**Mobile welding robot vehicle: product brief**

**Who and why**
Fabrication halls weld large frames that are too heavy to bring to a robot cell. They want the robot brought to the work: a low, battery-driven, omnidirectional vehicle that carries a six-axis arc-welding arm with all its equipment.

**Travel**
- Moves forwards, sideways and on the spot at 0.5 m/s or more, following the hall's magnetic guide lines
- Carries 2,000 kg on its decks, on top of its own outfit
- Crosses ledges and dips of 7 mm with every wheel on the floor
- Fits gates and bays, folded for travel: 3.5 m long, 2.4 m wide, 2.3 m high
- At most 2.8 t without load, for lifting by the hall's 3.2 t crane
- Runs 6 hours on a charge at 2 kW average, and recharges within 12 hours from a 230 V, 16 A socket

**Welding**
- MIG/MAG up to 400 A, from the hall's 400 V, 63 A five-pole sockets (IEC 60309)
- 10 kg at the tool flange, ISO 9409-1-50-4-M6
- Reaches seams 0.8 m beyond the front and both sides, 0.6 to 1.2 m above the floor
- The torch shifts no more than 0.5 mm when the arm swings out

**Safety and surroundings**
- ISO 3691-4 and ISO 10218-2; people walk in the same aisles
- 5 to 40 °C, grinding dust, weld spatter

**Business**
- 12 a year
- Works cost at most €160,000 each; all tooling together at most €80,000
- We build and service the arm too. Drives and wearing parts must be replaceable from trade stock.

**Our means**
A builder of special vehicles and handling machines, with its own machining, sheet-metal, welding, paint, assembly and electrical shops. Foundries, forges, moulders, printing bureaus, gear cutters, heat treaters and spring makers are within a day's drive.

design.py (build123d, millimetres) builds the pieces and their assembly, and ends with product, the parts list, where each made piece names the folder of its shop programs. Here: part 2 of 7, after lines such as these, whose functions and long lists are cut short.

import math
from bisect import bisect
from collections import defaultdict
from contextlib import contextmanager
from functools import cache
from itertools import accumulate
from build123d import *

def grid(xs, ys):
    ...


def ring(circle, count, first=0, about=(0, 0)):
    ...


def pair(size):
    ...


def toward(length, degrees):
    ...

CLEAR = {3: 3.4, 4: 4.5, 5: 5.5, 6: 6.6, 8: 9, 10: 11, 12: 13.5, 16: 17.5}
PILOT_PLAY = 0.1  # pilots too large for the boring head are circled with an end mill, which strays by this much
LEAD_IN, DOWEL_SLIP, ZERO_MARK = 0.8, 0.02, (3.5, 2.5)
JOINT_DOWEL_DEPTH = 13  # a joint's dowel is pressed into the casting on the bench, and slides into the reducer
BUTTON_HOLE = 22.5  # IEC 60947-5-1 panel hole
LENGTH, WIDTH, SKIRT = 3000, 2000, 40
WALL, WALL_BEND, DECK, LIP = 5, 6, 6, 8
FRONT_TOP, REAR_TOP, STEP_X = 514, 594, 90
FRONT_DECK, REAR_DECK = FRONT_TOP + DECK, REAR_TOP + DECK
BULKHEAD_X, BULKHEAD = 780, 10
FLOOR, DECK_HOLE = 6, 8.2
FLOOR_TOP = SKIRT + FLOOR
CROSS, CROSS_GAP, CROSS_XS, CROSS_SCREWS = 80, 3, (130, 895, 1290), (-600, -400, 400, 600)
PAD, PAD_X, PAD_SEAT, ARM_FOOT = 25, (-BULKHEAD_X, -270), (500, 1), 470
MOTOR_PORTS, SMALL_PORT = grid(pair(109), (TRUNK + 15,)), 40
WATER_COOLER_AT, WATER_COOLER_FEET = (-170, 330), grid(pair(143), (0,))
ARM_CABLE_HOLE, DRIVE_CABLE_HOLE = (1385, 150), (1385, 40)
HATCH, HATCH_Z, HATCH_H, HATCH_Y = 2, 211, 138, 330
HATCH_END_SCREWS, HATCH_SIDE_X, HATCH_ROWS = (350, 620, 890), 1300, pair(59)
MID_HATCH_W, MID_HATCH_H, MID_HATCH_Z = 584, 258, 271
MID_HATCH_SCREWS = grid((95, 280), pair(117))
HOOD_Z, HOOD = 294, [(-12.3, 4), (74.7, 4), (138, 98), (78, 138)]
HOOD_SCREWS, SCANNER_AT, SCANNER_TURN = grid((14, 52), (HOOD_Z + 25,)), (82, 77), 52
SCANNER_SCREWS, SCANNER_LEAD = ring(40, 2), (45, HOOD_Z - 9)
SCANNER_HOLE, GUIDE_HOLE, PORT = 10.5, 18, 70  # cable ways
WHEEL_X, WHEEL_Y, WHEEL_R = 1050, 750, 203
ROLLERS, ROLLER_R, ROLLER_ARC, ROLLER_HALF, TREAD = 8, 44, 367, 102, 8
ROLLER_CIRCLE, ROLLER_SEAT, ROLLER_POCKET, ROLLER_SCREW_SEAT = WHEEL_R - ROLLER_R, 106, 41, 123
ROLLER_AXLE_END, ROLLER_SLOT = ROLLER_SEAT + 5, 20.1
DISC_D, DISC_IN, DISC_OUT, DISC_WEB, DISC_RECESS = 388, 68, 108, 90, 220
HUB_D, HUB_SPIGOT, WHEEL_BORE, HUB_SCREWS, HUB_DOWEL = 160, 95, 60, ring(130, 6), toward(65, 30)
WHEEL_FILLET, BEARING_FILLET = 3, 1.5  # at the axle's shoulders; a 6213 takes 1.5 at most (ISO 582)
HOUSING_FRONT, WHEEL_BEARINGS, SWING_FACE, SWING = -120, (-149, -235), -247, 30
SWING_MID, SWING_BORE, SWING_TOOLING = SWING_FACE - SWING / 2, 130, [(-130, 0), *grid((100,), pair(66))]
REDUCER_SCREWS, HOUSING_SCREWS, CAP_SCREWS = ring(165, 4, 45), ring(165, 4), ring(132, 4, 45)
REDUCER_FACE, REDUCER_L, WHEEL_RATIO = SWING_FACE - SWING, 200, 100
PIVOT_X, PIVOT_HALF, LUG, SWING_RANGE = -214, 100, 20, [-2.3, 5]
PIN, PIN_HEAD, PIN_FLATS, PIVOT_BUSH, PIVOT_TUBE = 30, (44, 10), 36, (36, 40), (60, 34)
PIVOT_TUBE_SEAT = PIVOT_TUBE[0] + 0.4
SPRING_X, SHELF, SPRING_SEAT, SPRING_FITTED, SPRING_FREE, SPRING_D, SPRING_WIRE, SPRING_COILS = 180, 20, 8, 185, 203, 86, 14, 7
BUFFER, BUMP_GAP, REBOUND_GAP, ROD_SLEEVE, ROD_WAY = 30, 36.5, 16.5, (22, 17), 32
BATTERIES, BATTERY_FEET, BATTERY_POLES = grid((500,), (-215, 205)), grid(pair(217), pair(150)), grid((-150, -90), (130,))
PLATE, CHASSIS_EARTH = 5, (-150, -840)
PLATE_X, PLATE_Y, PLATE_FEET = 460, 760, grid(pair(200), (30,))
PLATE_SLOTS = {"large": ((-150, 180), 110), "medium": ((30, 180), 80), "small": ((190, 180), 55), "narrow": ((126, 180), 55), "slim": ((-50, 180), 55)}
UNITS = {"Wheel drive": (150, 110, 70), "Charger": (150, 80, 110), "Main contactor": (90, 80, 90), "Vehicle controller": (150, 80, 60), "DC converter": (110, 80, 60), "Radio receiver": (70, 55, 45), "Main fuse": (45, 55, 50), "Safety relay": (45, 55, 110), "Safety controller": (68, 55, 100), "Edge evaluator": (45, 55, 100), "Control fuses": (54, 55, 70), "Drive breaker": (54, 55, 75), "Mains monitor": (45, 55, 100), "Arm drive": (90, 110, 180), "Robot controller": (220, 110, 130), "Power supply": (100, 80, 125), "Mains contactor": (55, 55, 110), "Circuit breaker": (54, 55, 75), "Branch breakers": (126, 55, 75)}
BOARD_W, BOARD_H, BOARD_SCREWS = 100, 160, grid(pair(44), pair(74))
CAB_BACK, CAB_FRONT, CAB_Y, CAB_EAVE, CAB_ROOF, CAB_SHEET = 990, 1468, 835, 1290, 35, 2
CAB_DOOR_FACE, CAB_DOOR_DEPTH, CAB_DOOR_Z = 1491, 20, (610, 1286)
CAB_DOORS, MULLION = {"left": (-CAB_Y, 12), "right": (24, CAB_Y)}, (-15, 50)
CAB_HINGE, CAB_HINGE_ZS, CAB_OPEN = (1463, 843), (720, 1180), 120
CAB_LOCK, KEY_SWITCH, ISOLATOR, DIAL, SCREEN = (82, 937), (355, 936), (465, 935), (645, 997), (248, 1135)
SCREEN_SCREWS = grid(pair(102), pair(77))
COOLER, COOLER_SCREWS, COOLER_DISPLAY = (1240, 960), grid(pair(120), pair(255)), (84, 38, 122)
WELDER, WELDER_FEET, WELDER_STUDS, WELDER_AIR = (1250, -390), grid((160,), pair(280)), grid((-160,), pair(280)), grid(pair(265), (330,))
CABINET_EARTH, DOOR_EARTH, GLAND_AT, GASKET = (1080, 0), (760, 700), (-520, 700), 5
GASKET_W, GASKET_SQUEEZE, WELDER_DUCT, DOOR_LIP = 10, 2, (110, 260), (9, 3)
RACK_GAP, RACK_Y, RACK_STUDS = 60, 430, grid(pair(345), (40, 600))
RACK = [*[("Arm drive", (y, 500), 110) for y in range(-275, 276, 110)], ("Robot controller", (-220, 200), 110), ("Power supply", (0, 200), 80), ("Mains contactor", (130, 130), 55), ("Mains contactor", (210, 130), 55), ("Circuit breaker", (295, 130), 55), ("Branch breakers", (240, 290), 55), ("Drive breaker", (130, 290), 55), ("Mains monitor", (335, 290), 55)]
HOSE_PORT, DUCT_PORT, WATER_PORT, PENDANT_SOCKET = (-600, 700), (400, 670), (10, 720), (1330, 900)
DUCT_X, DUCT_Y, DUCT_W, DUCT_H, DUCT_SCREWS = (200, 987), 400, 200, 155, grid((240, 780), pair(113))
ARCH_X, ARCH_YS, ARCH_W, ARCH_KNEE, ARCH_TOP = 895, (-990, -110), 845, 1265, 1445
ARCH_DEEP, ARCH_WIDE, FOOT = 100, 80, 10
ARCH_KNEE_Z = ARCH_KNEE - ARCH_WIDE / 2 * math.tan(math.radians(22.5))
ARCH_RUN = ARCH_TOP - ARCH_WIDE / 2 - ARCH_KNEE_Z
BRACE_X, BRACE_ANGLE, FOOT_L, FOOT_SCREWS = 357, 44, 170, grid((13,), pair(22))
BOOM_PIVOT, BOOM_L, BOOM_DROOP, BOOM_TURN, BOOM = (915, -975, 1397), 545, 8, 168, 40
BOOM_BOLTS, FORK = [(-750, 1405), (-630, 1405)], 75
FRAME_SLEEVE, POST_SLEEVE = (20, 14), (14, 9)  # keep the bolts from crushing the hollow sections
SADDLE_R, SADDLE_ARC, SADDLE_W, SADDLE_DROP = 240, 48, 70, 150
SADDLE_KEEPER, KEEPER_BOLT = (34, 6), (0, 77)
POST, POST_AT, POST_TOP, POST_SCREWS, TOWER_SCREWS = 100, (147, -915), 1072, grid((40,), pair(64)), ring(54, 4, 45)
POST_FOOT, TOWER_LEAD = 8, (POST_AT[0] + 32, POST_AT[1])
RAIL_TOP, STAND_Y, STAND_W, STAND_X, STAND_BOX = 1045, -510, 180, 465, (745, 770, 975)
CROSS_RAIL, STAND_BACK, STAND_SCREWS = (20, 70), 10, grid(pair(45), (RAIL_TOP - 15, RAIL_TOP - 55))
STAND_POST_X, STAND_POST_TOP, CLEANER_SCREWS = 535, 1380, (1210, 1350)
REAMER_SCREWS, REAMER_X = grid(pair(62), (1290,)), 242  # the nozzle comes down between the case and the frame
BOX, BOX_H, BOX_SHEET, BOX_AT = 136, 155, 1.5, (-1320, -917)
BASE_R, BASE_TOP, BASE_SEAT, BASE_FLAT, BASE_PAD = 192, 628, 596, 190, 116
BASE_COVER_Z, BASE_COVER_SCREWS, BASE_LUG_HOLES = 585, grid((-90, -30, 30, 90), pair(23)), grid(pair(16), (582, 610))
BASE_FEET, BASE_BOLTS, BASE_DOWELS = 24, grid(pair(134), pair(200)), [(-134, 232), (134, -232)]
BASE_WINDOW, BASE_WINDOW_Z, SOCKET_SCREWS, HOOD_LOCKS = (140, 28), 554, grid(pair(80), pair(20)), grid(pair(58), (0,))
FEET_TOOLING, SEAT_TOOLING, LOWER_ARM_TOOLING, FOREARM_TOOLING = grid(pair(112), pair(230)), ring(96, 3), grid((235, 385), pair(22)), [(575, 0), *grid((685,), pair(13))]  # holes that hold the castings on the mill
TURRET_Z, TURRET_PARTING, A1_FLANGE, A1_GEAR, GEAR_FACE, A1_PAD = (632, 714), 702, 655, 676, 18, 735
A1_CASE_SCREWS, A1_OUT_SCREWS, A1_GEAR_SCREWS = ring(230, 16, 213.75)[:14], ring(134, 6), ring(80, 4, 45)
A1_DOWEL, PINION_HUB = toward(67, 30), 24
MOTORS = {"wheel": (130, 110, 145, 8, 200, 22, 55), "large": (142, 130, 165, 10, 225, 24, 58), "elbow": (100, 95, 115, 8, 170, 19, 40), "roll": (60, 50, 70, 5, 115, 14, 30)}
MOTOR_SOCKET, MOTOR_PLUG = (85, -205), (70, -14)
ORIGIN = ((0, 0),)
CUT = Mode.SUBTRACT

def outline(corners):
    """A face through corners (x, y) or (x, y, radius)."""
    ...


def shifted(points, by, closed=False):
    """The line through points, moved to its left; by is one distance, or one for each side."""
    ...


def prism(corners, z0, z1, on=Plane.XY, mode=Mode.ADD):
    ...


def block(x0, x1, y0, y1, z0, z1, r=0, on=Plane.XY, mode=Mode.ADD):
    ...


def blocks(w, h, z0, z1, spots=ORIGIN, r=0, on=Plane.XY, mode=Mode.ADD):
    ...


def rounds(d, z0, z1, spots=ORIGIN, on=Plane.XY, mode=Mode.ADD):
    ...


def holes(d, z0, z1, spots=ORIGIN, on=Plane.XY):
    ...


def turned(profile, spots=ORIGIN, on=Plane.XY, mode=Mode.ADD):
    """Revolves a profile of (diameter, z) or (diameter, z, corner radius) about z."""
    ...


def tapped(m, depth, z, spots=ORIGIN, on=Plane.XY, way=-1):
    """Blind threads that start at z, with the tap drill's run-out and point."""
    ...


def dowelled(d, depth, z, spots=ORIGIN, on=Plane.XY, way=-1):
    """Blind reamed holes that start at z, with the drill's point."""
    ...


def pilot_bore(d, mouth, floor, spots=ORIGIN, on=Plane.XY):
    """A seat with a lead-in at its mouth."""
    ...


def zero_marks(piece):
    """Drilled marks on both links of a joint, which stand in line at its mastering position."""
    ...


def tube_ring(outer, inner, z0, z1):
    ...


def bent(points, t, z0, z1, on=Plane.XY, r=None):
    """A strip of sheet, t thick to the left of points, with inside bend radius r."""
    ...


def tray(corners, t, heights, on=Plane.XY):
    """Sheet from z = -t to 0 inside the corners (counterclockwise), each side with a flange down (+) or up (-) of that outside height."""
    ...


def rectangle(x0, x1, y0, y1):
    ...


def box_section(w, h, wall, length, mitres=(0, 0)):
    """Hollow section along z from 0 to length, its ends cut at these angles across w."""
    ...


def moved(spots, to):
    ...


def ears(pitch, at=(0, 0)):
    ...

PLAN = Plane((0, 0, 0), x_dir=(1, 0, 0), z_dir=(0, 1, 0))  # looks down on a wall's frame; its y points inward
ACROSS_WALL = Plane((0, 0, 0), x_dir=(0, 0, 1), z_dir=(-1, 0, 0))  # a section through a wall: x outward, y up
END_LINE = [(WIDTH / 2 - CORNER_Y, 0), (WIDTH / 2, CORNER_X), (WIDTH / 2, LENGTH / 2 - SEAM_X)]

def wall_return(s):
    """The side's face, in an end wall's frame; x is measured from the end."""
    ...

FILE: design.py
@cache
def make_device(kind):
    """What sits in a 22.5 panel hole: its head over z = 0, an M22 barrel and its terminals below."""
    with BuildPart() as device:
        turned([(0, -40), (19, -40), (19, -14), (22, -14), (22, 0), (30, 0), (30, 6, 2), (0, 6)])
        if kind == "stop":
            turned([(0, 6), (24, 6), (24, 16), (40, 18), (40, 28, 7), (0, 30)])
        elif kind == "button":
            turned([(0, 6), (24, 6), (24, 13, 2), (0, 13)])
        elif kind == "lamp":
            turned([(0, 6), (28, 6), (28, 18, 9), (0, 18)])
        elif kind == "selector":
            rounds(24, 6, 12)
            blocks(8, 28, 12, 26, r=3)
        elif kind == "plug":
            turned([(0, 6), (26, 6), (26, 36), (14, 50), (0, 50)])
        elif kind == "toggle":
            turned([(0, 6), (12, 6), (12, 12), (4, 12), (6, 28, 2), (0, 28)])
        elif kind == "gauge":
            blocks(58, 32, 0, 9, r=3)
            blocks(40, 14, 8, 9, mode=CUT)
        elif kind == "socket":
            blocks(62, 70, 0, 8, r=8)
            turned([(0, 8), (58, 8), (58, 26), (62, 26), (62, 33, 4), (0, 35)])
            blocks(30, 10, 8, 34, [(0, 33)], r=3)
            blocks(16, 10, 26, 32, [(0, -33)], r=3)
        else:
            side = {"main": 68, "isolator": 92}[kind]
            blocks(side, side, 0, 14, r=5)
            rounds(0.8 * side, 14, 24)
            blocks(0.2 * side, 0.85 * side, 24, 0.62 * side, r=5)
    return device.part


@cache
def make_corner_hatch():
    line = [p[:2] for p in shifted([(HATCH_Y, 0), *END_LINE], -HATCH)]
    with BuildPart() as hatch:
        bent(line, HATCH, *pair(HATCH_H / 2), PLAN)
        holes(CLEAR[5] + 1, 0, HATCH, grid(HATCH_END_SCREWS, HATCH_ROWS))
        holes(CLEAR[5] + 1, 0, HATCH, grid((LENGTH / 2 - HATCH_SIDE_X,), HATCH_ROWS), wall_return(1))
    return hatch.part


@cache
def make_middle_hatch():
    with BuildPart() as hatch:
        w, h = MID_HATCH_W / 2, MID_HATCH_H / 2
        prism([(1, -h), (w, -h, 14), (w, h, 14), (1, h)], 0, HATCH)
        holes(CLEAR[5] + 1, 0, HATCH, MID_HATCH_SCREWS)
    return hatch.part


# The hood's top, in the corner's frame: x along the wall, -y outward, z up.
HOOD_TOP = Pos(0, HOOD_Z, 0) * Rot(-90, 0, 0)
SCANNER = HOOD_TOP * Pos(SCANNER_AT[0], -SCANNER_AT[1]) * Rot(0, 0, -SCANNER_TURN)


@cache
def make_scanner_hood():
    with BuildPart() as hood:
        tray([(x, -y) for x, y in HOOD[::-1]], 2, [80, 80, 0, 80], Plane(HOOD_TOP))
        holes(CLEAR[4], -2, 0, SCANNER_SCREWS, Plane(SCANNER))
    return hood.part


@cache
def make_hood_tab():
    with BuildPart() as tab:
        bent([(0, HOOD_Z + 36), (0, HOOD_Z), (32, HOOD_Z)], WALL, -70, -2, ACROSS_WALL)
        holes(CLEAR[5], 0, WALL, HOOD_SCREWS)
    return tab.part


@cache
def make_scanner():
    with BuildPart() as scanner:
        blocks(54, 54, -105, -2, r=6)
        turned([(0, -105), (54, -105), (48, -152, 5), (0, -152)])
        holes(4, -12, -2, SCANNER_SCREWS)
    return scanner.part


# ================================================================ Wheel modules
# A module's frame: the middle of the wheel, z outward along the axle, x toward the vehicle's end.
def roller_place(hand, k):
    return Rot(0, 0, 360 * k / ROLLERS) * Pos(ROLLER_CIRCLE, 0, 0) * Rot(45 * hand, 0, 0)


def crown(z, under=0):
    """The roller's radius at z, or that of the surface so far under it."""
    return ROLLER_R - ROLLER_ARC + math.sqrt((ROLLER_ARC - under) ** 2 - z * z)


@cache
def make_roller_core():
    """A land and two cones a side, under a tread of nearly even thickness."""
    land, end, neck = 20, ROLLER_HALF, crown(ROLLER_HALF - 4, TREAD)
    with BuildPart() as core:
        with BuildSketch(Plane.XZ):
            with BuildLine():
                for s in (-1, 1):
                    Polyline(*[(crown(z, TREAD), s * z) for z in (land, 60, end - 4)])
                    Polyline(*[(r, s * z) for r, z in ((neck, end - 4), (neck, end), (18.5, end), (18.5, end - 6), (15.5, end - 6), (14.98, end - 6.5), (14.98, end - 26), (12, end - 26), (12, 0))])
                Line((crown(land, TREAD), -land), (crown(land, TREAD), land))
            make_face()
        revolve()
    return core.part


@cache
def make_roller_tread():
    land, end, neck = 20, ROLLER_HALF, crown(ROLLER_HALF - 4, TREAD)
    with BuildPart() as tread:
        with BuildSketch(Plane.XZ):
            with BuildLine():
                ThreePointArc(*[(crown(z), z) for z in (-end, 0, end)])
                for s in (-1, 1):
                    Polyline(*[(crown(z, TREAD), s * z) for z in (land, 60, end - 4)])
                    Polyline((neck, s * (end - 4)), (neck, s * end), (crown(end), s * end))
                Line((crown(land, TREAD), -land), (crown(land, TREAD), land))
            make_face()
        revolve()
    return tread.part


@cache
def make_roller_bearing():
    top = ROLLER_SEAT - 0.15
    with BuildPart() as bearing:
        turned([(20.04, ROLLER_HALF - 25.5), (30, ROLLER_HALF - 25.5), (30, ROLLER_HALF - 6), (36, ROLLER_HALF - 6), (36, top), (20.04, top)])
    return bearing.part


@cache
def make_roller_axle():
    end = ROLLER_AXLE_END
    with BuildPart() as axle:
        turned([(0, -end), (19, -end), (20, 0.5 - end), (20, end - 0.5), (19, end), (0, end)])
        for s in (-1, 1):
            tapped(10, 21, s * end, way=-s)
    return axle.part


@cache
def make_wheel_disc(hand):
    """Each roller's end lies in a notch that is open to the rim, its axle in a slot whose closed end takes the load, and its screw's head in a pocket behind."""
    half = ROLLER_SLOT / 2
    with BuildPart() as disc:
        turned([(HUB_SPIGOT, DISC_IN), (DISC_D, DISC_IN), (DISC_D, DISC_OUT), (DISC_RECESS, DISC_OUT), (DISC_RECESS, DISC_WEB), (HUB_SPIGOT, DISC_WEB)])
        holes(CLEAR[12], DISC_IN, DISC_WEB, HUB_SCREWS)
        dowelled(10 + DOWEL_SLIP, 12, DISC_IN, [HUB_DOWEL], way=1)
        for k in range(ROLLERS):
            roller = Plane(roller_place(hand, k))
            prism([(-ROLLER_POCKET, -ROLLER_POCKET, ROLLER_POCKET), (80, -ROLLER_POCKET), (80, ROLLER_POCKET), (-ROLLER_POCKET, ROLLER_POCKET, ROLLER_POCKET)], 40, ROLLER_SEAT, roller, CUT)
            prism([(-half, -half, half), (80, -half), (80, half), (-half, half, half)], 40, ROLLER_AXLE_END, roller, CUT)
            holes(CLEAR[10], ROLLER_SEAT, ROLLER_SCREW_SEAT, on=roller)
            prism([(-10, -10, 10), (80, -10), (80, 10), (-10, 10, 10)], ROLLER_SCREW_SEAT, 180, roller, CUT)
    return disc.part


@cache
def make_wheel_hub():
    spigot, end, bore = HUB_SPIGOT - 0.1, DISC_WEB, WHEEL_BORE
    half = [(bore, end - WHEEL_FILLET), (bore + 2 * WHEEL_FILLET, end), (spigot - 2, end), (spigot, end - 1), (spigot, DISC_IN), (HUB_D - 2, DISC_IN), (HUB_D, DISC_IN - 1)]
    with BuildPart() as hub:
        turned(half + [(d, -z) for d, z in half[::-1]])
        block(0, 34.4, -9, 9, -end, end, mode=CUT)  # DIN 6885 keyway
        for s in (-1, 1):
            tapped(12, 22, s * DISC_IN, HUB_SCREWS, way=-s)
            dowelled(10, 15, DISC_IN, [HUB_DOWEL], Plane.XY.rotated((90 - 90 * s, 0, 0)))
    return hub.part


AXLE_END, AXLE_THREAD, AXLE_BORE, AXLE_KEY = -253, (-253, -232), -190, 110
AXLE_KEYSEAT = Plane((WHEEL_BORE / 2 - 7, 0, 0), x_dir=(0, 0, 1), z_dir=(1, 0, 0))


@cache
def make_wheel_axle():
    """The wheel's seat with its key, the seal's land, two bearing seats, the lock nut's thread, and a keyed bore for the reducer's shaft."""
    seat, nose, shoulder = WHEEL_BORE - 0.08, DISC_WEB - 2, WHEEL_BEARINGS[0] + 23
    with BuildPart() as axle:
        turned([(0, nose), (seat - 2, nose), (seat, nose - 1), (seat, -DISC_WEB, WHEEL_FILLET), (73, -DISC_WEB), (75, -DISC_WEB - 2), (75, shoulder), (65, shoulder, BEARING_FILLET), (65, AXLE_END + 1.5), (62, AXLE_END), (42, AXLE_END), (40.03, AXLE_END + 1), (40.03, AXLE_BORE), (0, AXLE_BORE)])
        tapped(16, 38, nose)
        block(0, 23.3, -6, 6, AXLE_END, AXLE_BORE - 8, mode=CUT)  # DIN 6885 keyway
        with BuildSketch(AXLE_KEYSEAT):
            SlotOverall(AXLE_KEY, 18)
        extrude(amount=10, mode=CUT)
    return axle.part


@cache
def make_wheel_bearing_ring():
    """The inner ring, whose corners clear the axle's fillet."""
    d, bore, width, corner = 88, 65, 23, BEARING_FILLET
    with BuildPart() as inner:
        turned([(bore + 2 * corner, 0), (d, 0), (d, width), (bore + 2 * corner, width), (bore, width - corner), (bore, corner)])
    return inner.part


@cache
def make_bearing_housing():
    back, flange, spigot = SWING_FACE - 8, SWING_FACE + 18, SWING_BORE - 0.05
    with BuildPart() as housing:
        turned([(110, back), (spigot - 2, back), (spigot, back + 1), (spigot, SWING_FACE), (190, SWING_FACE), (190, flange), (144, flange), (144, HOUSING_FRONT), (122, HOUSING_FRONT), (120, HOUSING_FRONT - 1), (120, WHEEL_BEARINGS[1]), (110, WHEEL_BEARINGS[1])])
        holes(CLEAR[12], SWING_FACE, flange, REDUCER_SCREWS + HOUSING_SCREWS)
        tapped(6, 14, HOUSING_FRONT, CAP_SCREWS)
    return housing.part


@cache
def make_spacer(outer, inner):
    with BuildPart() as spacer:
        tube_ring(outer, inner, 0, WHEEL_BEARINGS[0] - WHEEL_BEARINGS[1] - 23)
    return spacer.part


@cache
def make_bearing_cap():
    z = HOUSING_FRONT
    with BuildPart() as cap:
        turned([(100, z - 5.7), (118.9, z - 5.7), (119.9, z - 5.2), (119.9, z), (144, z), (144, z + 8), (101, z + 8), (100, z + 7)])
        holes(CLEAR[6], z, z + 8, CAP_SCREWS)
    return cap.part


@cache
def make_wheel_washer():
    with BuildPart() as washer:
        tube_ring(85, CLEAR[16], 0, 10)
    return washer.part


@cache
def make_swing_plate():
    """The pivot tube is welded in all round from both sides, with fillets of leg 10."""
    notch = SHELF / 2 + 0.2
    with BuildPart() as plate:
        prism([(PIVOT_X - 40, -60, 40), (-10, -104, 110), (125, -90, 30), (125, -notch), (98, -notch, 2), (98, notch, 2), (125, notch), (125, 90, 30), (-10, 104, 110), (PIVOT_X - 40, 60, 40)], 0, SWING)
        holes(SWING_BORE + PILOT_PLAY, 0, SWING)
        holes(PIVOT_TUBE_SEAT, 0, SWING, [(PIVOT_X, 0)])
        holes(CLEAR[12], 0, SWING, REDUCER_SCREWS)
        holes(12, 0, SWING, HOUSING_SCREWS)
        holes(CLEAR[6], 0, SWING, SWING_TOOLING)  # hold it on the mill
    return plate.part


@cache
def make_pivot_tube():
    half, (d, bore), (seat, length) = PIVOT_HALF - 4, PIVOT_TUBE, PIVOT_BUSH
    with BuildPart() as tube:
        end = [(d, half), (seat + 1, half), (seat, half - 0.5), (seat, half - length + 2), (bore, half - length + 2)]
        turned(end + [(size, -z) for size, z in end[::-1]])
    return tube.part


@cache
def make_pivot_bush():
    bore, d, inner = PIN + 0.05, PIVOT_BUSH[0] + 0.05, PIVOT_HALF - PIVOT_BUSH[1]
    with BuildPart() as bush:
        turned([(bore, inner), (d, inner), (d, PIVOT_HALF - 4), (48, PIVOT_HALF - 4), (48, PIVOT_HALF), (bore, PIVOT_HALF)])
    return bush.part


LUG_IN = PIVOT_HALF + 0.5
PIN_THREAD = (LUG_IN + LUG + 0.3, LUG_IN + LUG + 28)


@cache
def make_pivot_pin():
    """One of its head's flats lies against a keeper, so that it turns neither with the nut nor with the arm."""
    head, (shoulder, tip), (d, high), shank = -LUG_IN - LUG, PIN_THREAD, PIN_HEAD, PIN - 0.04
    with BuildPart() as pin:
        turned([(0, head - high), (d - 2, head - high), (d, head - high + 1), (d, head), (shank, head), (shank, shoulder - 0.8), (PIN - 1, shoulder), (19.6, shoulder), (19.6, shoulder + 6), (24, shoulder + 6), (24, tip - 2.2), (19.6, tip), (0, tip)])
        blocks(d, 10, head - high, head, grid((0,), pair(PIN_FLATS / 2 + 5)), mode=CUT)
    return pin.part


@cache
def make_pin_keeper():
    with BuildPart() as keeper:
        block(-20, 20, PIN_FLATS / 2 + 0.5, PIN_FLATS / 2 + 14.5, 0, 8, r=2)
    return keeper.part


@cache
def make_pivot_lug(bore=PIN):
    """It runs the bulkhead's whole height, as its rib between floor plate and beam."""
    root, foot, top = BULKHEAD_X + BULKHEAD - WHEEL_X - PIVOT_X, FLOOR_TOP - WHEEL_R, FRONT_TOP - 14 - WHEEL_R
    with BuildPart() as lug:
        prism([(root, foot), (root + 30, foot), (38, -40, 25), (38, 40, 25), (root + 30, top), (root, top)], 0, LUG)
        holes(bore, 0, LUG)
    return lug.part


@cache
def make_spring_shelf():
    with BuildPart() as shelf:
        prism([(100 - SPRING_X, -30), (-40, -50, 10), (52, -50, 20), (52, 50, 20), (-40, 50, 10), (100 - SPRING_X, 30)], 0, SHELF)
        holes(38, 0, SHELF)
    return shelf.part


@cache
def make_spring_seat():
    with BuildPart() as seat:
        turned([(ROD_WAY, -6), (36.5, -6), (37.5, -5.5), (37.5, 0), (90, 0), (90, SPRING_SEAT), (56, SPRING_SEAT), (56, SPRING_SEAT + 13), (52, SPRING_SEAT + 15), (ROD_WAY, SPRING_SEAT + 15)])
    return seat.part


SPRING_POST = SPRING_FITTED + SPRING_SEAT - 15 - BUFFER - BUMP_GAP
ROD_SLEEVE_L = SHELF + SPRING_SEAT + 15 + 2 * BUFFER + BUMP_GAP + REBOUND_GAP


@cache
def make_spring_post():
    with BuildPart() as post:
        turned([(0, 0), (SPRING_D, 0), (SPRING_D, -SPRING_SEAT), (56, -SPRING_SEAT), (56, -30), (50, -40), (50, 1 - SPRING_POST), (48, -SPRING_POST), (0, -SPRING_POST)])
        tapped(16, 50, -SPRING_POST, way=1)
    return post.part


@cache
def make_planetary(part):
    """Reducer with its flange at z = 0, its shaft toward +z and the motor's face at the far end."""
    frame, pilot, circle, m, _, shaft, reach = MOTORS["wheel"]
    with BuildPart() as unit:
        if part == "case":
            blocks(142, 142, -20, 0, r=10)
            rounds(SWING_BORE - 0.04, 0, 12)
            rounds(138, -165, -20)
            blocks(frame, frame, -REDUCER_L, -165, r=10)
            holes(90.2, -140.1, 6)
            holes(50.2, -REDUCER_L, -140.1)
            holes(55.2, 6, 12)
            holes(pilot + 0.04, -REDUCER_L, 4 - REDUCER_L)
            holes(12, -20, 0, REDUCER_SCREWS)
            holes(m, -REDUCER_L, 20 - REDUCER_L, ring(circle, 4, 45))
        elif part == "output":
            turned([(0, -110), (90, -110), (90, 5.9), (55, 5.9), (55, 14), (40, 14), (40, 77), (38, 78), (0, 78)])
            block(0, 23, -5.98, 5.98, 22, 72)
        else:
            rounds(90, -140, -110.2)
            rounds(50, 6 - REDUCER_L, -140)
            keyed_bore(shaft + 0.02, 6 - REDUCER_L, reach + 2 - REDUCER_L)
    return unit.part


def key_size(shaft):
    """DIN 6885: the key's width, and how far the keyway's floor lies from the axis."""
    width, depth = (5, 2.3) if shaft < 17 else (6, 2.8) if shaft < 23 else (8, 3.3)
    return width, round(shaft / 2 + depth, 1)


def keyed_bore(d, z0, z1):
    width, floor = key_size(d)
    holes(d, z0, z1)
    block(0, floor, -width / 2, width / 2, z0, z1, mode=CUT)


def keyed_shaft(d, z0, z1):
    width, floor = key_size(d)
    rounds(d, z0, z1)
    block(0, floor - 0.3, 0.02 - width / 2, width / 2 - 0.02, z1 - 0.7 * min(z1 - z0, 50), z1 - 2)


@cache
def make_motor(size, rotor=False):
    """Servo motor with brake and encoder: the flange's face at z = 0, the shaft toward +z."""
    frame, pilot, circle, m, length, shaft, reach = MOTORS[size]
    flange, gap, waist = round(frame / 10), 0.56 * frame, circle - 2 * m - 3
    with BuildPart() as motor:
        if rotor:
            rounds(gap - 1, -0.62 * length, -flange - 5)
            rounds(shaft + 1, -0.85 * length, 3)
            keyed_shaft(shaft, 3, reach)
        else:
            blocks(frame, frame, -length, -flange)
            blocks(waist, waist, -length, -flange, on=Plane.XY.rotated((0, 0, 45)), mode=Mode.INTERSECT)
            chamfer(motor.edges().group_by(Axis.Z)[0], frame / 30)
            blocks(frame, frame, -flange, 0, r=frame / 16)
            rounds(pilot - 0.03, 0, 3)
            holes(CLEAR[m], -flange, 0, ring(circle, 4, 45))
            holes(gap, -0.62 * length - 0.1, -flange - 4.9)
            holes(shaft + 1.1, -0.85 * length - 0.1, 3)
            # one socket for power, brake and encoder; the large motor's is angled toward its rear
            if size == "large":
                y, mouth = MOTOR_SOCKET
                block(-12, 12, frame / 2 - 1, y + 12, mouth + 12, mouth + 38, r=4)
                rounds(23, mouth, mouth + 12, [(0, y)])
            else:
                rounds(frame / 4.5, frame / 2 - 1, frame * 0.62, [(0, 0.82 * length)], PLAN)
    return motor.part


@cache
def make_motor_plug():
    """Keyed M23 angle plug: the socket's mouth at z = 0, and the lead toward -x."""
    with BuildPart() as plug:
        blocks(26, 26, -26, -2, r=5)
        turned([(0, -2), (26, -2), (26, 10), (23, 10), (23, 0), (0, 0)])
        turned([(0, -12), (22, -12), (22, 16 - MOTOR_PLUG[0]), (16, -MOTOR_PLUG[0]), (0, -MOTOR_PLUG[0])], [(0, MOTOR_PLUG[1])], Plane.YZ)
    return plug.part


# ================================================================ Electrics
def standing_plate(w, h, feet):
    """A plate behind z = 0, with a foot bent backward at y = 0."""
    bent([(-55, 0), (0, 0), (0, h)], PLATE, -w / 2, w / 2, ACROSS_WALL)
    holes(CLEAR[6] + 0.9, 0, PLATE, feet, PLAN)


@cache
def make_control_plate():
    with BuildPart() as plate:
        standing_plate(500, 340, PLATE_FEET)
        holes(5, -PLATE, 0, [spot for at, pitch in PLATE_SLOTS.values() for spot in ears(pitch, at)])
        holes(3, -PLATE, 0, moved(BOARD_SCREWS, PLATE_SLOTS["small"][0]))
        blocks(300, 30, -PLATE, 0, [(0, 45)], r=14, mode=CUT)
    return plate.part


@cache
def make_rack_plate():
    with BuildPart() as plate:
        block(-370, 370, 10, 640, -PLATE, 0, r=5)
        holes(5, -PLATE, 0, [spot for _, at, pitch in RACK for spot in ears(pitch, at)])
        holes(PORT, -PLATE, 0, [RACK_PORT])
        holes(DECK_HOLE, -PLATE, 0, RACK_STUDS)
    return plate.part

@cache
def make_unit(name):
    """A drive, supply or relay: a case between two ears, with two rows of plug-in terminals."""
    w, pitch, depth = UNITS[name]
    with BuildPart() as unit:
        blocks(w, 2 * pitch + 16, 0, 3, r=3)
        blocks(w, 2 * pitch - 20, 3, depth, r=3)
        blocks(0.7 * w, 12, depth, depth + 10, grid((0,), pair(pitch - 24)))
        holes(CLEAR[5], 0, 3, ears(pitch))
    return unit.part


@cache
def make_battery():
    """One of two modules. The first lifts out under the deck cover, and the second slides into its place."""
    with BuildPart() as battery:
        blocks(404, 394, 0, 250, r=10)
        blocks(410, 400, 250, 262, r=12)
        blocks(456, 340, 0, 4, r=10)
        holes(DECK_HOLE, 0, 4, BATTERY_FEET)
        rounds(26, 262, 282, BATTERY_POLES)
    return battery.part


@cache
def make_board():
    with BuildPart() as board:
        blocks(BOARD_W, BOARD_H, 0, 1.6)
        holes(3.2, 0, 1.6, BOARD_SCREWS)
    return board.part


# ================================================================ Cabinet
CAB_FLOOR = REAR_DECK + FLOOR
RACK_PORT = (DUCT_PORT[0] - RACK_Y, DUCT_PORT[1] - CAB_FLOOR)
RACK_PLACE = Pos(CAB_BACK + CAB_SHEET + RACK_GAP + PLATE, RACK_Y, CAB_FLOOR) * Rot(0, 0, 90) * Rot(90, 0, 0)


def cabinet_floor_screws():
    return moved(WELDER_FEET, WELDER)


@cache
def make_cabinet_shell():
    front = CAB_FRONT - CAB_SHEET
    side, back = Plane.XZ.offset(CAB_Y), Plane.YZ.offset(CAB_BACK)
    with BuildPart() as shell:
        bent([(front, CAB_Y), (CAB_BACK, CAB_Y), (CAB_BACK, -CAB_Y), (front, -CAB_Y)], CAB_SHEET, REAR_DECK, CAB_EAVE)
        blocks(210, 170, -CAB_SHEET, 0, moved(grid((0,), pair(130)), COOLER), r=10, on=side, mode=CUT)
        holes(CLEAR[6], -CAB_SHEET, 0, moved(COOLER_SCREWS, COOLER), side)
        holes(PORT, 0, CAB_SHEET, [HOSE_PORT, DUCT_PORT], back)
        holes(40.5, 0, CAB_SHEET, [GLAND_AT], back)
        holes(SMALL_PORT, 0, CAB_SHEET, [WATER_PORT], back)
        holes(BUTTON_HOLE, 0, CAB_SHEET, [PENDANT_SOCKET], Plane.XZ.offset(-CAB_Y))
        for y, z in moved(WELDER_AIR, (WELDER[1], CAB_FLOOR)):  # the welding source breathes outside air
            blocks(100, 8, 0, CAB_SHEET, grid((y,), range(z - 119, z + 120, 14)), on=back, mode=CUT)
    return shell.part


@cache
def make_cabinet_floor():
    with BuildPart() as floor:
        x0, x1, y = CAB_BACK + CAB_SHEET, CAB_FRONT - CAB_SHEET, CAB_Y - CAB_SHEET
        prism([(x0, -y, 3), (x1, -y), (x1, y), (x0, y, 3)], 0, FLOOR)
        holes(DECK_HOLE, 0, FLOOR, grid(CROSS_XS[-1:], CROSS_SCREWS))
        holes(6, 0, FLOOR, cabinet_floor_screws())
        holes(PORT, 0, FLOOR, [ARM_CABLE_HOLE, DRIVE_CABLE_HOLE])
    return floor.part


@cache
def make_cabinet_frame():
    with BuildPart() as frame:
        block(-CAB_Y, CAB_Y, REAR_DECK, CAB_EAVE, -CAB_SHEET, 0)
        for y0, y1 in ((30 - CAB_Y, MULLION[0]), (MULLION[1], CAB_Y - 30)):
            block(y0, y1, REAR_DECK + 22, CAB_EAVE - 22, -CAB_SHEET, 0, r=10, mode=CUT)
    return frame.part


@cache
def make_cabinet_gasket():
    """It runs all round each door. Drawn free; the doors' edges press 2 into it."""
    z0, z1 = CAB_DOOR_Z
    with BuildPart() as gasket:
        block(-CAB_Y, CAB_Y, z0 - 4, z1 + 4, 0, GASKET)
        left, right = CAB_DOORS["left"][1] - 6, CAB_DOORS["right"][0] + 6
        for y0, y1 in ((GASKET_W - CAB_Y, left), (left + GASKET_W, right - GASKET_W), (right, CAB_Y - GASKET_W)):
            block(y0, y1, z0 + 6, z1 - 6, 0, GASKET, mode=CUT)
    return gasket.part


@cache
def make_duct_gasket():
    """Drawn free; the welding source's air duct presses into it."""
    w, h = (size - 8 for size in WELDER_DUCT)
    with BuildPart() as gasket:
        blocks(w + 2 * GASKET_W, h + 2 * GASKET_W, 0, GASKET)
        blocks(w, h, 0, GASKET, mode=CUT)
    return gasket.part


# The corners of roof and doors are welded shut and ground before painting; they are drawn as they leave the brake
@cache
def make_cabinet_roof():
    with BuildPart() as roof:
        tray(rectangle(CAB_BACK, CAB_FRONT, -CAB_Y, CAB_Y), CAB_SHEET, [CAB_ROOF] * 4)
    return roof.part


@cache
def make_cabinet_door(side):
    with BuildPart() as door:
        tray(rectangle(*CAB_DOORS[side], *CAB_DOOR_Z), CAB_SHEET, [CAB_DOOR_DEPTH] * 4)
        if side == "right":
            holes(BUTTON_HOLE, -CAB_SHEET, 0, [CAB_LOCK, KEY_SWITCH, ISOLATOR])
            blocks(186, 136, -CAB_SHEET, 0, [SCREEN], r=3, mode=CUT)
            holes(CLEAR[4], -CAB_SHEET, 0, moved(SCREEN_SCREWS, SCREEN))
            holes(CLEAR[5], -CAB_SHEET, 0, [DIAL])
    return door.part


@cache
def make_door_lip():
    """One on each door, in the gap between them and outside the gasket: the right door holds the left one shut."""
    with BuildPart() as lip:
        block(0, DOOR_LIP[0], CAB_DOOR_Z[0] + 8, CAB_DOOR_Z[1] - 8, 0, DOOR_LIP[1], r=3)
    return lip.part


@cache
def make_cabinet_hinge(part):
    """Weld-on hinge about z, with a stop that holds the open door. Its leaves are welded on before painting, and its pin is driven in when the door is hung."""
    with BuildPart() as hinge:
        if part == "fork":
            block(-30, -8, -8, -4, -30, 30)
            for z0, z1 in ((-30, -15.1), (15.1, 30)):
                rounds(14, z0, z1)
                block(-8, 0, -8, -4, z0, z1)
            holes(7, -30, 30)
        elif part == "eye":
            rounds(14, -15, 15)
            block(3, 24, -8, -4, -15, 15)
            block(-16, -4, -4, 0, -15, 15, on=Plane.XY.rotated((0, 0, -CAB_OPEN)))
            holes(7.1, -15, 15)
        else:
            turned([(0, -30), (6, -30), (7, -29), (7, 30), (12, 30), (12, 33, 1), (0, 33)])
    return hinge.part


@cache
def make_pendant():
    with BuildPart() as pendant:
        blocks(200, 290, 0, 28, r=24)
        fillet(pendant.edges().group_by(Axis.Z)[-1], 5)
        blocks(130, 190, 27, 28, [(0, -25)], r=3, mode=CUT)
        turned([(0, 28), (20, 28), (20, 33), (32, 34), (32, 42, 4), (0, 42)], [(-60, 108)])
        rounds(18, 145, 185, [(0, -14)], PLAN)
    return pendant.part


@cache
def make_foot_stud():
    """The welding source's slotted rear feet slide under its head."""
    with BuildPart() as stud:
        turned([(0, 0), (8, 0), (8, 4.2), (16, 4.2), (16, 7), (0, 7)])
    return stud.part


@cache
def make_screen():
    with BuildPart() as screen:
        blocks(220, 170, 0, 12, r=5)
        blocks(156, 100, 11, 12, [(0, 4)], mode=CUT)
        blocks(184, 134, -38, 0, r=4)
        holes(4, 0, 9, SCREEN_SCREWS)
    return screen.part


@cache
def make_dial():
    with BuildPart() as dial:
        rounds(250, 0, 2)
        holes(CLEAR[5], 0, 2)
        prism([(0, 12, 3), (*toward(108, 45), 4), (0, 118, 110), (*toward(108, 135), 4)], 0, 2, mode=CUT)
    return dial.part


@cache
def make_cooler():
    w, h, deep = 280, 556, 132
    with BuildPart() as cooler:
        prism([(-w / 2, 0), (w / 2, 0), (w / 2, 8 - deep, 6), (0, -deep - 4, 1400), (-w / 2, 8 - deep, 6)], -h / 2, h / 2, PLAN)
        for k in range(10):
            y, half = 248 - 21.5 * k, 124 - 1.5 * k - 0.32 * k * k
            blocks(half - 3, 12, deep - 18, deep + 5, grid(pair((half + 3) / 2), (y,)), mode=CUT)
        for k in range(10):
            y, half = -52 - 21 * k, 68 - 4.6 * k + 0.22 * k * k
            blocks(2 * half - 8, 7, deep - 18, deep + 5, [(0, y - 4)], mode=CUT)
            blocks(124 - half, 12, deep - 18, deep + 5, grid(pair((128 + half) / 2), (y,)), mode=CUT)
        prism([(-127, 260, 4), (127, 260, 4), (118, 140, 300), (84, 42, 14), (-84, 42, 14), (-118, 140, 300)], deep - 8, deep + 5, mode=CUT)  # the upper louvres lie in a recess
        blocks(*COOLER_DISPLAY, deep + 5, r=10, mode=CUT)
        holes(6, 0, 14, COOLER_SCREWS)
    return cooler.part


@cache
def make_cooler_display():
    w, h, floor = COOLER_DISPLAY
    with BuildPart() as display:
        blocks(w, h, floor, floor + 10, r=10)
        blocks(42, 22, floor + 9, floor + 10, [(-10, 0)], r=2, mode=CUT)
        blocks(16, 10, floor + 10, floor + 11.5, grid((25,), pair(7)), r=3)
    return display.part


@cache
def make_welder():
    with BuildPart() as welder:
        blocks(290, 680, 10, 500, r=20)
        blocks(280, 40, 4, 10, grid((0,), pair(280)))
        blocks(340, 40, 0, 4, grid((0,), pair(280)), r=6)
        holes(CLEAR[6] + 0.9, 0, 4, WELDER_FEET)
        blocks(30, 9, 0, 4, moved(WELDER_STUDS, (-10, 0)), r=4, mode=CUT)
        blocks(*WELDER_DUCT, CAB_BACK + CAB_SHEET + GASKET - GASKET_SQUEEZE - WELDER[0], 0, WELDER_AIR, on=Plane.YZ)
        blocks(104, 254, CAB_BACK - WELDER[0], -145, WELDER_AIR, on=Plane.YZ, mode=CUT)
    return welder.part


@cache
def make_cable_duct():
    half, foot = DUCT_W / 2, DUCT_W / 2 + 26
    with BuildPart() as duct:
        bent([(-foot, 0), (2 - half, 0), (2 - half, DUCT_H - 2), (half - 2, DUCT_H - 2), (half - 2, 0), (foot, 0)], 2, *DUCT_X, Plane.YZ)
        holes(CLEAR[6] + 0.9, 0, 2, DUCT_SCREWS)
    return duct.part


# ================================================================ Frames, boom, post, stand
@cache
def make_arch_tube(kind):
    length, mitres = {"upright": (ARCH_KNEE_Z - REAR_DECK - FOOT, (0, -22.5)), "knee": (ARCH_RUN * math.sqrt(2), (22.5, -22.5)), "top": (ARCH_W - ARCH_WIDE - 2 * ARCH_RUN, (22.5, -22.5))}[kind]
    with BuildPart() as tube:
        box_section(ARCH_WIDE, ARCH_DEEP, 4, length, mitres)
        if kind == "top":
            holes(FRAME_SLEEVE[0] + 0.2, -ARCH_DEEP, ARCH_DEEP, [(0, ARCH_YS[0] + ARCH_WIDE / 2 + ARCH_RUN - y) for y, _ in BOOM_BOLTS], PLAN)
        else:
            holes(7, ARCH_WIDE / 2 - 4, ARCH_WIDE / 2, [(0, length / 2)], Plane.YZ)  # vent for welding
    return tube.part


BRACE_L = (ARCH_X - ARCH_DEEP / 2 - BRACE_X) / math.cos(math.radians(BRACE_ANGLE))


@cache
def make_brace():
    with BuildPart() as tube:
        box_section(ARCH_DEEP, ARCH_WIDE, 4, BRACE_L, (90 - BRACE_ANGLE, -BRACE_ANGLE))
        holes(7, ARCH_DEEP / 2 - 4, ARCH_DEEP / 2, [(0, BRACE_L / 2)], Plane.YZ)  # vent for welding
    return tube.part


@cache
def make_foot_plate():
    with BuildPart() as foot:
        block(0, FOOT_L + 4, *pair(ARCH_WIDE / 2 + 4), 0, FOOT, r=5)
        holes(CLEAR[10] + 1.5, 0, FOOT, FOOT_SCREWS)
    return foot.part


@cache
def make_cross_rail():
    thick, high = CROSS_RAIL
    with BuildPart() as bar:
        blocks(thick, high, 0, ARCH_W - 2 * ARCH_WIDE)
        holes(CLEAR[8], *pair(thick / 2), [(z - RAIL_TOP + high / 2, STAND_Y + y - ARCH_YS[0] - ARCH_WIDE) for y, z in STAND_SCREWS], Plane.YZ)
    return bar.part


@cache
def make_boom_plate():
    with BuildPart() as plate:
        block(BOOM_PIVOT[1] - 35, BOOM_BOLTS[-1][0] + 23, BOOM_PIVOT[2] - FORK / 2 - FOOT, BOOM_PIVOT[2] + FORK / 2 + FOOT, 0, FOOT, r=5)
        holes(CLEAR[12], 0, FOOT, BOOM_BOLTS)
    return plate.part


@cache
def make_boom_lug():
    root = ARCH_X + ARCH_DEEP / 2 - BOOM_PIVOT[0]
    with BuildPart() as lug:
        prism([(root, -28), (root, 28), (-26, 28, 24), (-26, -28, 24)], 0, FOOT)
        holes(16.5, 0, FOOT)
    return lug.part


@cache
def make_boom_knuckle():
    with BuildPart() as knuckle:
        blocks(BOOM, BOOM, *pair(FORK / 2 - 0.5))
        holes(16.2, *pair(FORK / 2))
    return knuckle.part


@cache
def make_boom():
    with BuildPart() as tube:
        box_section(BOOM, BOOM, 3, BOOM_L, (BOOM_DROOP, 0))
    return tube.part


@cache
def make_saddle():
    a, b = 90 - SADDLE_ARC / 2, 90 + SADDLE_ARC / 2
    with BuildPart() as saddle:
        with BuildSketch(Pos(0, -SADDLE_R, 0)):
            with BuildLine():
                for r in (SADDLE_R, SADDLE_R - 3):
                    CenterArc((0, 0), r, a, SADDLE_ARC)
                for end in (a, b):
                    Line(toward(SADDLE_R, end), toward(SADDLE_R - 3, end))
            make_face()
        extrude(amount=SADDLE_W)
    return saddle.part


@cache
def make_saddle_hanger():
    with BuildPart() as hanger:
        prism([(-98, -34, 5), (0, -12, 240), (98, -34, 5), (92, -8, 8), (22, 14, 20), (16, 95, 4), (-16, 95, 4), (-22, 14, 20), (-92, -8, 8)], 0, 5)
    return hanger.part


@cache
def make_hose_keeper():
    """It lies over the hoses, and its bolt closes the saddle's open side."""
    with BuildPart() as keeper:
        block(-55, 55, 0, KEEPER_BOLT[1] + 13, 0, SADDLE_KEEPER[1], r=4)
        holes(8, 0, SADDLE_KEEPER[1], [KEEPER_BOLT])
    return keeper.part


@cache
def make_post():
    with BuildPart() as tube:
        box_section(POST, POST, 3, POST_TOP - REAR_DECK - POST_FOOT - DECK)
    return tube.part


@cache
def make_post_foot():
    with BuildPart() as foot:
        block(-POST / 2 - 5, POST / 2 + 35, -80, 80, 0, POST_FOOT, r=6)
        holes(CLEAR[6], 0, POST_FOOT, POST_SCREWS)
        holes(84, 0, POST_FOOT)
    return foot.part


@cache
def make_post_cap():
    with BuildPart() as cap:
        blocks(POST, POST, 0, DECK, r=6)
        holes(5, 0, DECK, TOWER_SCREWS)
        holes(20, 0, DECK)
    return cap.part


@cache
def make_post_tab():
    with BuildPart() as tab:
        prism([(0, 0), (0, -115), (50, -115, 4), (50, -15, 4), (35, 0)], 0, 5)
    return tab.part


TOWER_BASE, TOWER_LENS, TOWER_RING = 168, 46, 19


@cache
def make_tower(part):
    with BuildPart() as tower:
        if part == "base":
            turned([(12, 0), (70, 0), (70, 6), (36, 8), (26, 34), (26, 74), (60, 80), (70, 86), (70, TOWER_BASE), (12, TOWER_BASE)])
            holes(CLEAR[5], 0, 9, TOWER_SCREWS)
            holes(11, 6, 12, TOWER_SCREWS)
        elif part == "lens":
            turned([(0, 0), (69, 0), (69, TOWER_LENS), (0, TOWER_LENS)])
        else:
            turned([(0, 0), (72, 0), (72, TOWER_RING, 3), (0, TOWER_RING)])
    return tower.part


STAND_END = ARCH_X - ARCH_DEEP / 2 - STAND_BACK


@cache
def make_stand_channel(top):
    """The stand's beam, open downward, and the side and floor of the box that hangs under it."""
    half, (end, bottom, joint) = STAND_W / 2, STAND_BOX
    with BuildPart() as channel:
        if top:
            bent([(half, joint), (half, RAIL_TOP), (-half, RAIL_TOP), (-half, joint)], 3, STAND_X, STAND_END, Plane.YZ)
        else:
            bent([(-half, joint), (-half, bottom), (half - 3, bottom)], 3, STAND_X, end, Plane.YZ)
            side = Plane.XZ.offset(half)
            holes(9, -3, 0, [(STAND_X + 58, 945), (STAND_X + 130, 958), (STAND_X + 130, 905), (STAND_X + 130, 885)], side)
            blocks(36, 13, -3, 0, [(STAND_X + 62, 880)], r=6, on=side, mode=CUT)
    return channel.part


@cache
def make_stand_side():
    end, bottom, joint = STAND_BOX
    with BuildPart() as side:
        block(STAND_X, end, bottom, joint, 0, 3)
    return side.part


@cache
def make_stand_end(front):
    half = STAND_W / 2
    with BuildPart() as end:
        if front:
            block(-half, half, STAND_BOX[1], RAIL_TOP, 0, 5, r=6)
            blocks(30, 105, 0, 5, [(0, 945)], r=10, mode=CUT)
            blocks(120, 70, 0, 5, [(0, 835)], r=10, mode=CUT)
        else:
            block(-half, half, STAND_BOX[2], RAIL_TOP, 0, STAND_BACK, r=6)
            holes(8, 0, STAND_BACK, STAND_SCREWS)
    return end.part


@cache
def make_stand_post():
    with BuildPart() as tube:
        box_section(60, 60, 3, STAND_POST_TOP - RAIL_TOP)
        holes(POST_SLEEVE[0] + 0.2, -30, 30, [(0, z - RAIL_TOP) for z in CLEANER_SCREWS], Plane.YZ)
    return tube.part


@cache
def make_torch_cleaner(part):
    """From the post's face along x: the case with its controls, the reamer, open upward, and the wire cutter at the end, open toward the arm."""
    with BuildPart() as unit:
        if part == "case":
            block(0, 205, -75, 75, 1172, 1378, r=4)
            holes(8, 0, 16, [(0, z) for z in CLEANER_SCREWS], Plane.YZ)
            holes(6, 191, 205, REAMER_SCREWS, Plane.YZ)
        else:
            block(205, 215, -70, 70, 1195, 1335)
            holes(CLEAR[6], 205, 215, REAMER_SCREWS, Plane.YZ)
            block(205, 345, -55, 55, 1195, 1245, r=8)
            block(205, REAMER_X + 28, -45, 45, 1245, 1335, r=5)
            pilot_bore(28, 1335, 1285, [(REAMER_X, 0)])
            block(285, 350, -50, 30, 1275, 1322, r=6)
            block(300, 335, 10, 30, 1290, 1306, mode=CUT)
            rounds(46, 1245, 1275, [(318, -10)])
            rounds(24, 345, 375, [(-20, 1215)], Plane.YZ)
    return unit.part


@cache
def make_box_floor():
    with BuildPart() as floor:
        blocks(BOX, BOX, 0, BOX_SHEET, r=2 * BOX_SHEET)
    return floor.part


@cache
def make_box_wall():
    half = BOX / 2
    with BuildPart() as wall:
        bent([(BOX_SHEET - half, -half), (half, -half), (half, half - BOX_SHEET)], BOX_SHEET, BOX_SHEET, BOX_H)
    return wall.part


@cache
def make_tool_case():
    with BuildPart() as case:
        blocks(430, 330, 0, 125, r=35)
        fillet(case.edges().group_by(Axis.Z)[-1], 15)
        blocks(442, 342, 68, 82, r=40)
        blocks(36, 352, 45, 105, grid(pair(120), (0,)), r=3)
        blocks(330, 22, 125, 130, grid((0,), (-90, -30, 30, 90)), r=8)
    return case.part


@cache
def make_water_cooler():
    with BuildPart() as cooler:
        blocks(260, 240, 0, 190, r=12)
        blocks(308, 200, 0, 4, r=6)
        holes(DECK_HOLE, 0, 4, WATER_COOLER_FEET)
        blocks(180, 6, 184, 190, grid((0,), range(-80, 81, 16)), mode=CUT)
    return cooler.part


@cache
def make_plug():
    with BuildPart() as plug:  # IEC 60309, 63 A, 3P + N + E
        turned([(0, -190), (40, -190), (50, -150), (84, -110), (84, -20), (72, -20), (72, 30), (66, 30), (66, -15), (0, -15)])
        prism([(*corner, 20) for corner in ring(108 / math.cos(math.pi / 8), 8, 22.5)], -105, -20)
        rounds(8, -15, 22, ring(40, 5, 90))
    return plug.part


# ================================================================ Sculpted bodies
def section(x, y0, y1, z0, z1, n, mid, slope):
    """The outline across X at x: y0 to y1 wide at height mid, z0 to z1 high. n: 2 an ellipse, 6 nearly square. Both halves lean in by slope, the draft."""
    y, half, edges = (y0 + y1) / 2, (y1 - y0) / 2, []
    for high in (z1 - mid, z0 - mid):
        lean = min(slope * abs(high), 0.6 * half)
        turns = [k * math.pi / 400 for k in range(401)]
        rise = [abs(math.sin(t)) ** (2 / n) if 0 < k < 400 else 0 for k, t in enumerate(turns)]
        fine = [Vector(x, y + (half - lean * r) * math.copysign(abs(math.cos(t)) ** (2 / n), math.cos(t)), mid + high * r) for t, r in zip(turns, rise)]
        run = [0, *accumulate((b - a).length for a, b in zip(fine, fine[1:]))]
        spots = [(bisect(run, s := run[-1] * k / 12) - 1, s) for k in range(1, 12)]
        points = [fine[0], *(fine[i] + (fine[i + 1] - fine[i]) * ((s - run[i]) / (run[i + 1] - run[i])) for i, s in spots), fine[-1]]
        ways = [Vector(0, -lean, way * high).normalized() * (run[-1] / 12) for way in (1, -1)]
        edges.append(Edge.make_spline(points, ways, parameters=list(range(13)), scale=False))
    return Wire(edges)


def rounded(row, depth, how):
    """Rows that close an end over depth, as a barrel about "y" or "z"."""
    x, y0, y1, z0, z1, n, mid = row
    y, out = (y0 + y1) / 2, []
    for f in (0.12, 0.2, 0.3, 0.4, 0.5, 0.6, 0.7, 0.8, 0.87, 0.93, 0.97, 0.99, 1):
        fy, fz = {"y": (1, f), "z": (f, 1 - (1 - f) ** 4 * 1.3)}[how]
        out.append((x + depth * (1 - math.sqrt(1 - f * f)), y + (y0 - y) * fy, y + (y1 - y) * fy, mid + (z0 - mid) * fz, mid + (z1 - mid) * fz, n, mid))
    return out


def even(rows):
    """Rows at even steps, on curves that pass through the given ones and never overshoot them."""
    steps = [math.hypot(b[0] - a[0], max(abs(v - u) for u, v in zip(a[1:5], b[1:5]))) for a, b in zip(rows, rows[1:])]
    rates = [[(v - u) / h for u, v in zip(a, b)] for a, b, h in zip(rows, rows[1:], steps)]
    slopes = [rates[0], *([2 * p * q / (p + q) if p * q > 0 else 0 for p, q in zip(a, b)] for a, b in zip(rates, rates[1:])), rates[-1]]
    out, count = [], min(max(round(sum(steps) / 15), 20), 40)
    for i in range(count):
        s, k = i * sum(steps) / (count - 1), 0
        while k < len(steps) - 1 and s > steps[k]:
            s, k = s - steps[k], k + 1
        t, h = s / steps[k], steps[k]
        out.append([(1 + 2 * t) * (1 - t) ** 2 * a + t * (1 - t) ** 2 * h * p + t * t * (3 - 2 * t) * b + t * t * (t - 1) * h * q for a, b, p, q in zip(rows[k], rows[k + 1], slopes[k], slopes[k + 1])])
    return out


def sculpted(rows, start=None, end=None, draft=1.5):
    """A smooth solid along X through rows (x, y0, y1, z0, z1, n, mid); start and end, (depth, "y" or "z"), close it round."""
    if start:
        rows = rounded(rows[0], start[0], start[1]) + rows[1:]
    if end:
        rows = rows[:-1] + rounded(rows[-1], -end[0], end[1])[::-1]
    rows = even(rows)
    near = [(rows[max(k - 1, 0)], rows[min(k + 1, len(rows) - 1)]) for k in range(len(rows))]
    steep = [min(math.hypot(1, max(abs(b[1] - a[1]), abs(b[2] - a[2])) / (b[0] - a[0])), 4) for a, b in near]
    return Solid.make_loft([section(*row, math.tan(math.radians(draft)) * s) for row, s in zip(rows, steep)])


def drafted(corners, z0, z1, edge=0, draft=2, on=Plane.XY, mode=Mode.ADD):
    """An outline (counterclockwise, every corner round) at z0 that leans inward on its way to z1, where its edge is rounded."""
    lean = abs(z1 - z0) * math.tan(math.radians(draft))
    top = [(x, y, c[2] - math.copysign(lean, turn)) for (x, y, turn), c in zip(shifted(corners, lean, closed=True), corners)]
    solid = Solid.make_loft([Pos(0, 0, z) * outline(c).outer_wire() for z, c in ((z0, corners), (z1, top))], ruled=True)
    if edge:
        solid = solid.fillet(edge, solid.edges().group_by(Axis.Z)[-1 if z1 > z0 else 0])
    add(on.location * solid, mode=mode)


def boss(d, root, face, stock=0, spots=ORIGIN, on=Plane.XY, crowned=False):
    """A cast boss, d across at its machined face, with draft down to its root and stock beyond the face; crowned if that face needs draft."""
    way, lean = math.copysign(1, face - root), 2 * math.tan(math.radians(3))
    turned([(0, root), (d + lean * abs(face - root), root), (d - lean * stock, face + way * stock), (0, face + way * stock * (2.4 if crowned else 1))], spots, on)


def oblong(x0, x1, y0, y1, r):
    return [(*corner, r) for corner in rectangle(x0, x1, y0, y1)]


def lengthened(rows, before, after):
    """The rows carried straight on past their ends."""
    return [(rows[0][0] - before, *rows[0][1:])] * bool(before) + rows + [(rows[-1][0] + after, *rows[-1][1:])] * bool(after)


def trim_ends(x0, x1, stock):
    """Cuts a sculpted body to length; as cast, its ends have stock, and draft from the parting at z = 0."""
    far, fall = 200, 200 * math.tan(math.radians(1.2)) * bool(stock)
    prism([(x0 - stock + fall, -far), (x1 + stock - fall, -far), *[(x1 + stock, 0)] * bool(stock), (x1 + stock - fall, far), (x0 - stock + fall, far), *[(x0 - stock, 0)] * bool(stock)], -far, far, Plane.XZ, Mode.INTERSECT)


# ================================================================ Arm: base and turret
# Each casting is its blank (with stock on the faces that are machined), less its core, less what is machined.
SIDE = Plane.XZ  # the arm's plane: x outward, y up, z toward the lower arm's side
ALONG = Plane.YZ  # across a link: z runs along it
BASE_FLAT_FACE = Plane.XZ.offset(BASE_FLAT)
BASE_SOCKET_FACE, BASE_LUG_FACE = (Plane(Rot(0, 0, turn) * BASE_FLAT_FACE.location) for turn in (180, 50))


@cache
def base_blank(stock=0):
    foot, top, lean = ARM_FOOT, BASE_TOP, math.tan(math.radians(1.5))
    grown = lean * stock
    with BuildPart() as base:
        turned([(0, foot - stock), (2 * (BASE_R + 3 + grown), foot - stock), (2 * (BASE_R + 3 - lean * (top - foot)), top, 5), (0, top)])
        drafted(oblong(*pair(BASE_PAD + grown), *pair(BASE_FLAT + 6.5 + grown), 12 + grown), foot - stock, top - 5, 3, 1.5)
        for x in pair(BASE_BOLTS[-1][0]):  # the feet lie under the deck
            drafted(oblong(x - 36 - grown, x + 36 + grown, *pair(248 + grown), 16 + grown), foot - stock, foot + BASE_FEET + 2, 3, 1.5)
        turned([(0, BASE_SEAT + 3), (336, BASE_SEAT + 3, 8), (340, top + 1), (0, top + 1)], mode=CUT)
    return base.part


@cache
def base_core(prints=0):
    foot, ceiling = ARM_FOOT, BASE_SEAT - 24
    with BuildPart() as room:
        turned([(0, foot - 4), (350, foot - 4), (346, ceiling, 10), (0, ceiling)])
        drafted(oblong(*pair(BASE_PAD - 20), *pair(BASE_FLAT - 12), 12), foot - 4, ceiling - 1, 8)
        if prints:
            turned([(0, foot - prints), (280 - 0.1 * prints, foot - prints), (280, foot - 3), (0, foot - 3)])
    return room.part


@cache
def make_base():
    under, (w, h) = BASE_SEAT - 22, BASE_WINDOW
    with BuildPart() as base:
        add(base_blank())
        add(base_core(), mode=CUT)
        pilot_bore(176 + PILOT_PLAY, BASE_SEAT + 3, BASE_SEAT)
        holes(52, ARM_FOOT, BASE_SEAT)
        holes(CLEAR[12], ARM_FOOT, BASE_SEAT, A1_OUT_SCREWS)
        holes(24, ARM_FOOT, under, A1_OUT_SCREWS)
        dowelled(10, JOINT_DOWEL_DEPTH, BASE_SEAT, [A1_DOWEL])
        holes(CLEAR[16], ARM_FOOT, FRONT_TOP, BASE_BOLTS)
        holes(32, ARM_FOOT + BASE_FEET, FRONT_TOP, BASE_BOLTS)
        holes(12 + DOWEL_SLIP, ARM_FOOT, FRONT_TOP, BASE_DOWELS)
        holes(CLEAR[6], ARM_FOOT, BASE_SEAT, FEET_TOOLING + SEAT_TOOLING)
        for face, spots in ((BASE_FLAT_FACE, moved(BASE_COVER_SCREWS, (0, BASE_COVER_Z))), (BASE_SOCKET_FACE, moved(SOCKET_SCREWS, (0, BASE_WINDOW_Z)))):
            block(-140, 140, FRONT_TOP, BASE_TOP, 0, 20, on=face, mode=CUT)
            tapped(5, 8, 0, spots, face)
        with BuildSketch(BASE_SOCKET_FACE):
            with Locations((0, BASE_WINDOW_Z)):
                SlotOverall(w, h)
        extrude(amount=-26, mode=CUT)
        tapped(8, 14, 4, BASE_LUG_HOLES, BASE_LUG_FACE)  # for a lifting lug
        zero_marks("Arm base")
    return base.part


@cache
def make_base_connector(hood):
    """All that goes into the arm is coupled here: the socket on the base's far flat, and the hood, whose harness leaves downward."""
    w, h = BASE_WINDOW
    with BuildPart() as connector:
        if hood:
            block(-72, 72, -28, 36, 8, 56, r=8)
            blocks(90.4, 20.4, 8, 20.2, r=3, mode=CUT)
            holes(CLEAR[6], 8, 56, HOOD_LOCKS)
        else:
            blocks(180, 56, 0, 8, r=6)
            blocks(w - 2, h - 2, -14, 0, r=h / 2 - 1.5)
            blocks(90, 20, 8, 20, r=3)
            holes(CLEAR[5], 0, 8, SOCKET_SCREWS)
            holes(6, -8, 8, HOOD_LOCKS)
    return connector.part


@cache
def make_base_cover():
    with BuildPart() as cover:
        block(-106, 106, -48, 32, 0, 3, r=4)
        holes(CLEAR[5], 0, 3, BASE_COVER_SCREWS)
    return cover.part


@cache
def make_a1_reducer(part):
    with BuildPart() as unit:
        if part == "output":
            turned([(71, BASE_SEAT), (175, BASE_SEAT), (175.96, BASE_SEAT + 0.5), (175.96, 620), (186, 620), (186, 650), (71, 650)])
            holes(12, BASE_SEAT, BASE_SEAT + 22, A1_OUT_SCREWS)
            holes(10 + DOWEL_SLIP, BASE_SEAT, BASE_SEAT + JOINT_DOWEL_DEPTH, [A1_DOWEL])
        elif part == "case":
            turned([(176.2, 608), (204.96, 608), (204.96, A1_FLANGE - 20), (250, A1_FLANGE - 20), (250, A1_FLANGE), (204.96, A1_FLANGE), (204.96, 667), (203, 668), (100.2, 668), (100.2, 650.1), (186.2, 650.1), (186.2, 619.9), (176.2, 619.9)])
            holes(CLEAR[8], A1_FLANGE - 20, A1_FLANGE, A1_CASE_SCREWS)
        else:
            turned([(56, 625), (70.8, 625), (70.8, 650.2), (100, 650.2), (100, A1_GEAR), (63.97, A1_GEAR), (63.97, A1_GEAR + 6), (56, A1_GEAR + 6)])
            holes(6, A1_GEAR - 16, A1_GEAR, A1_GEAR_SCREWS)
    return unit.part
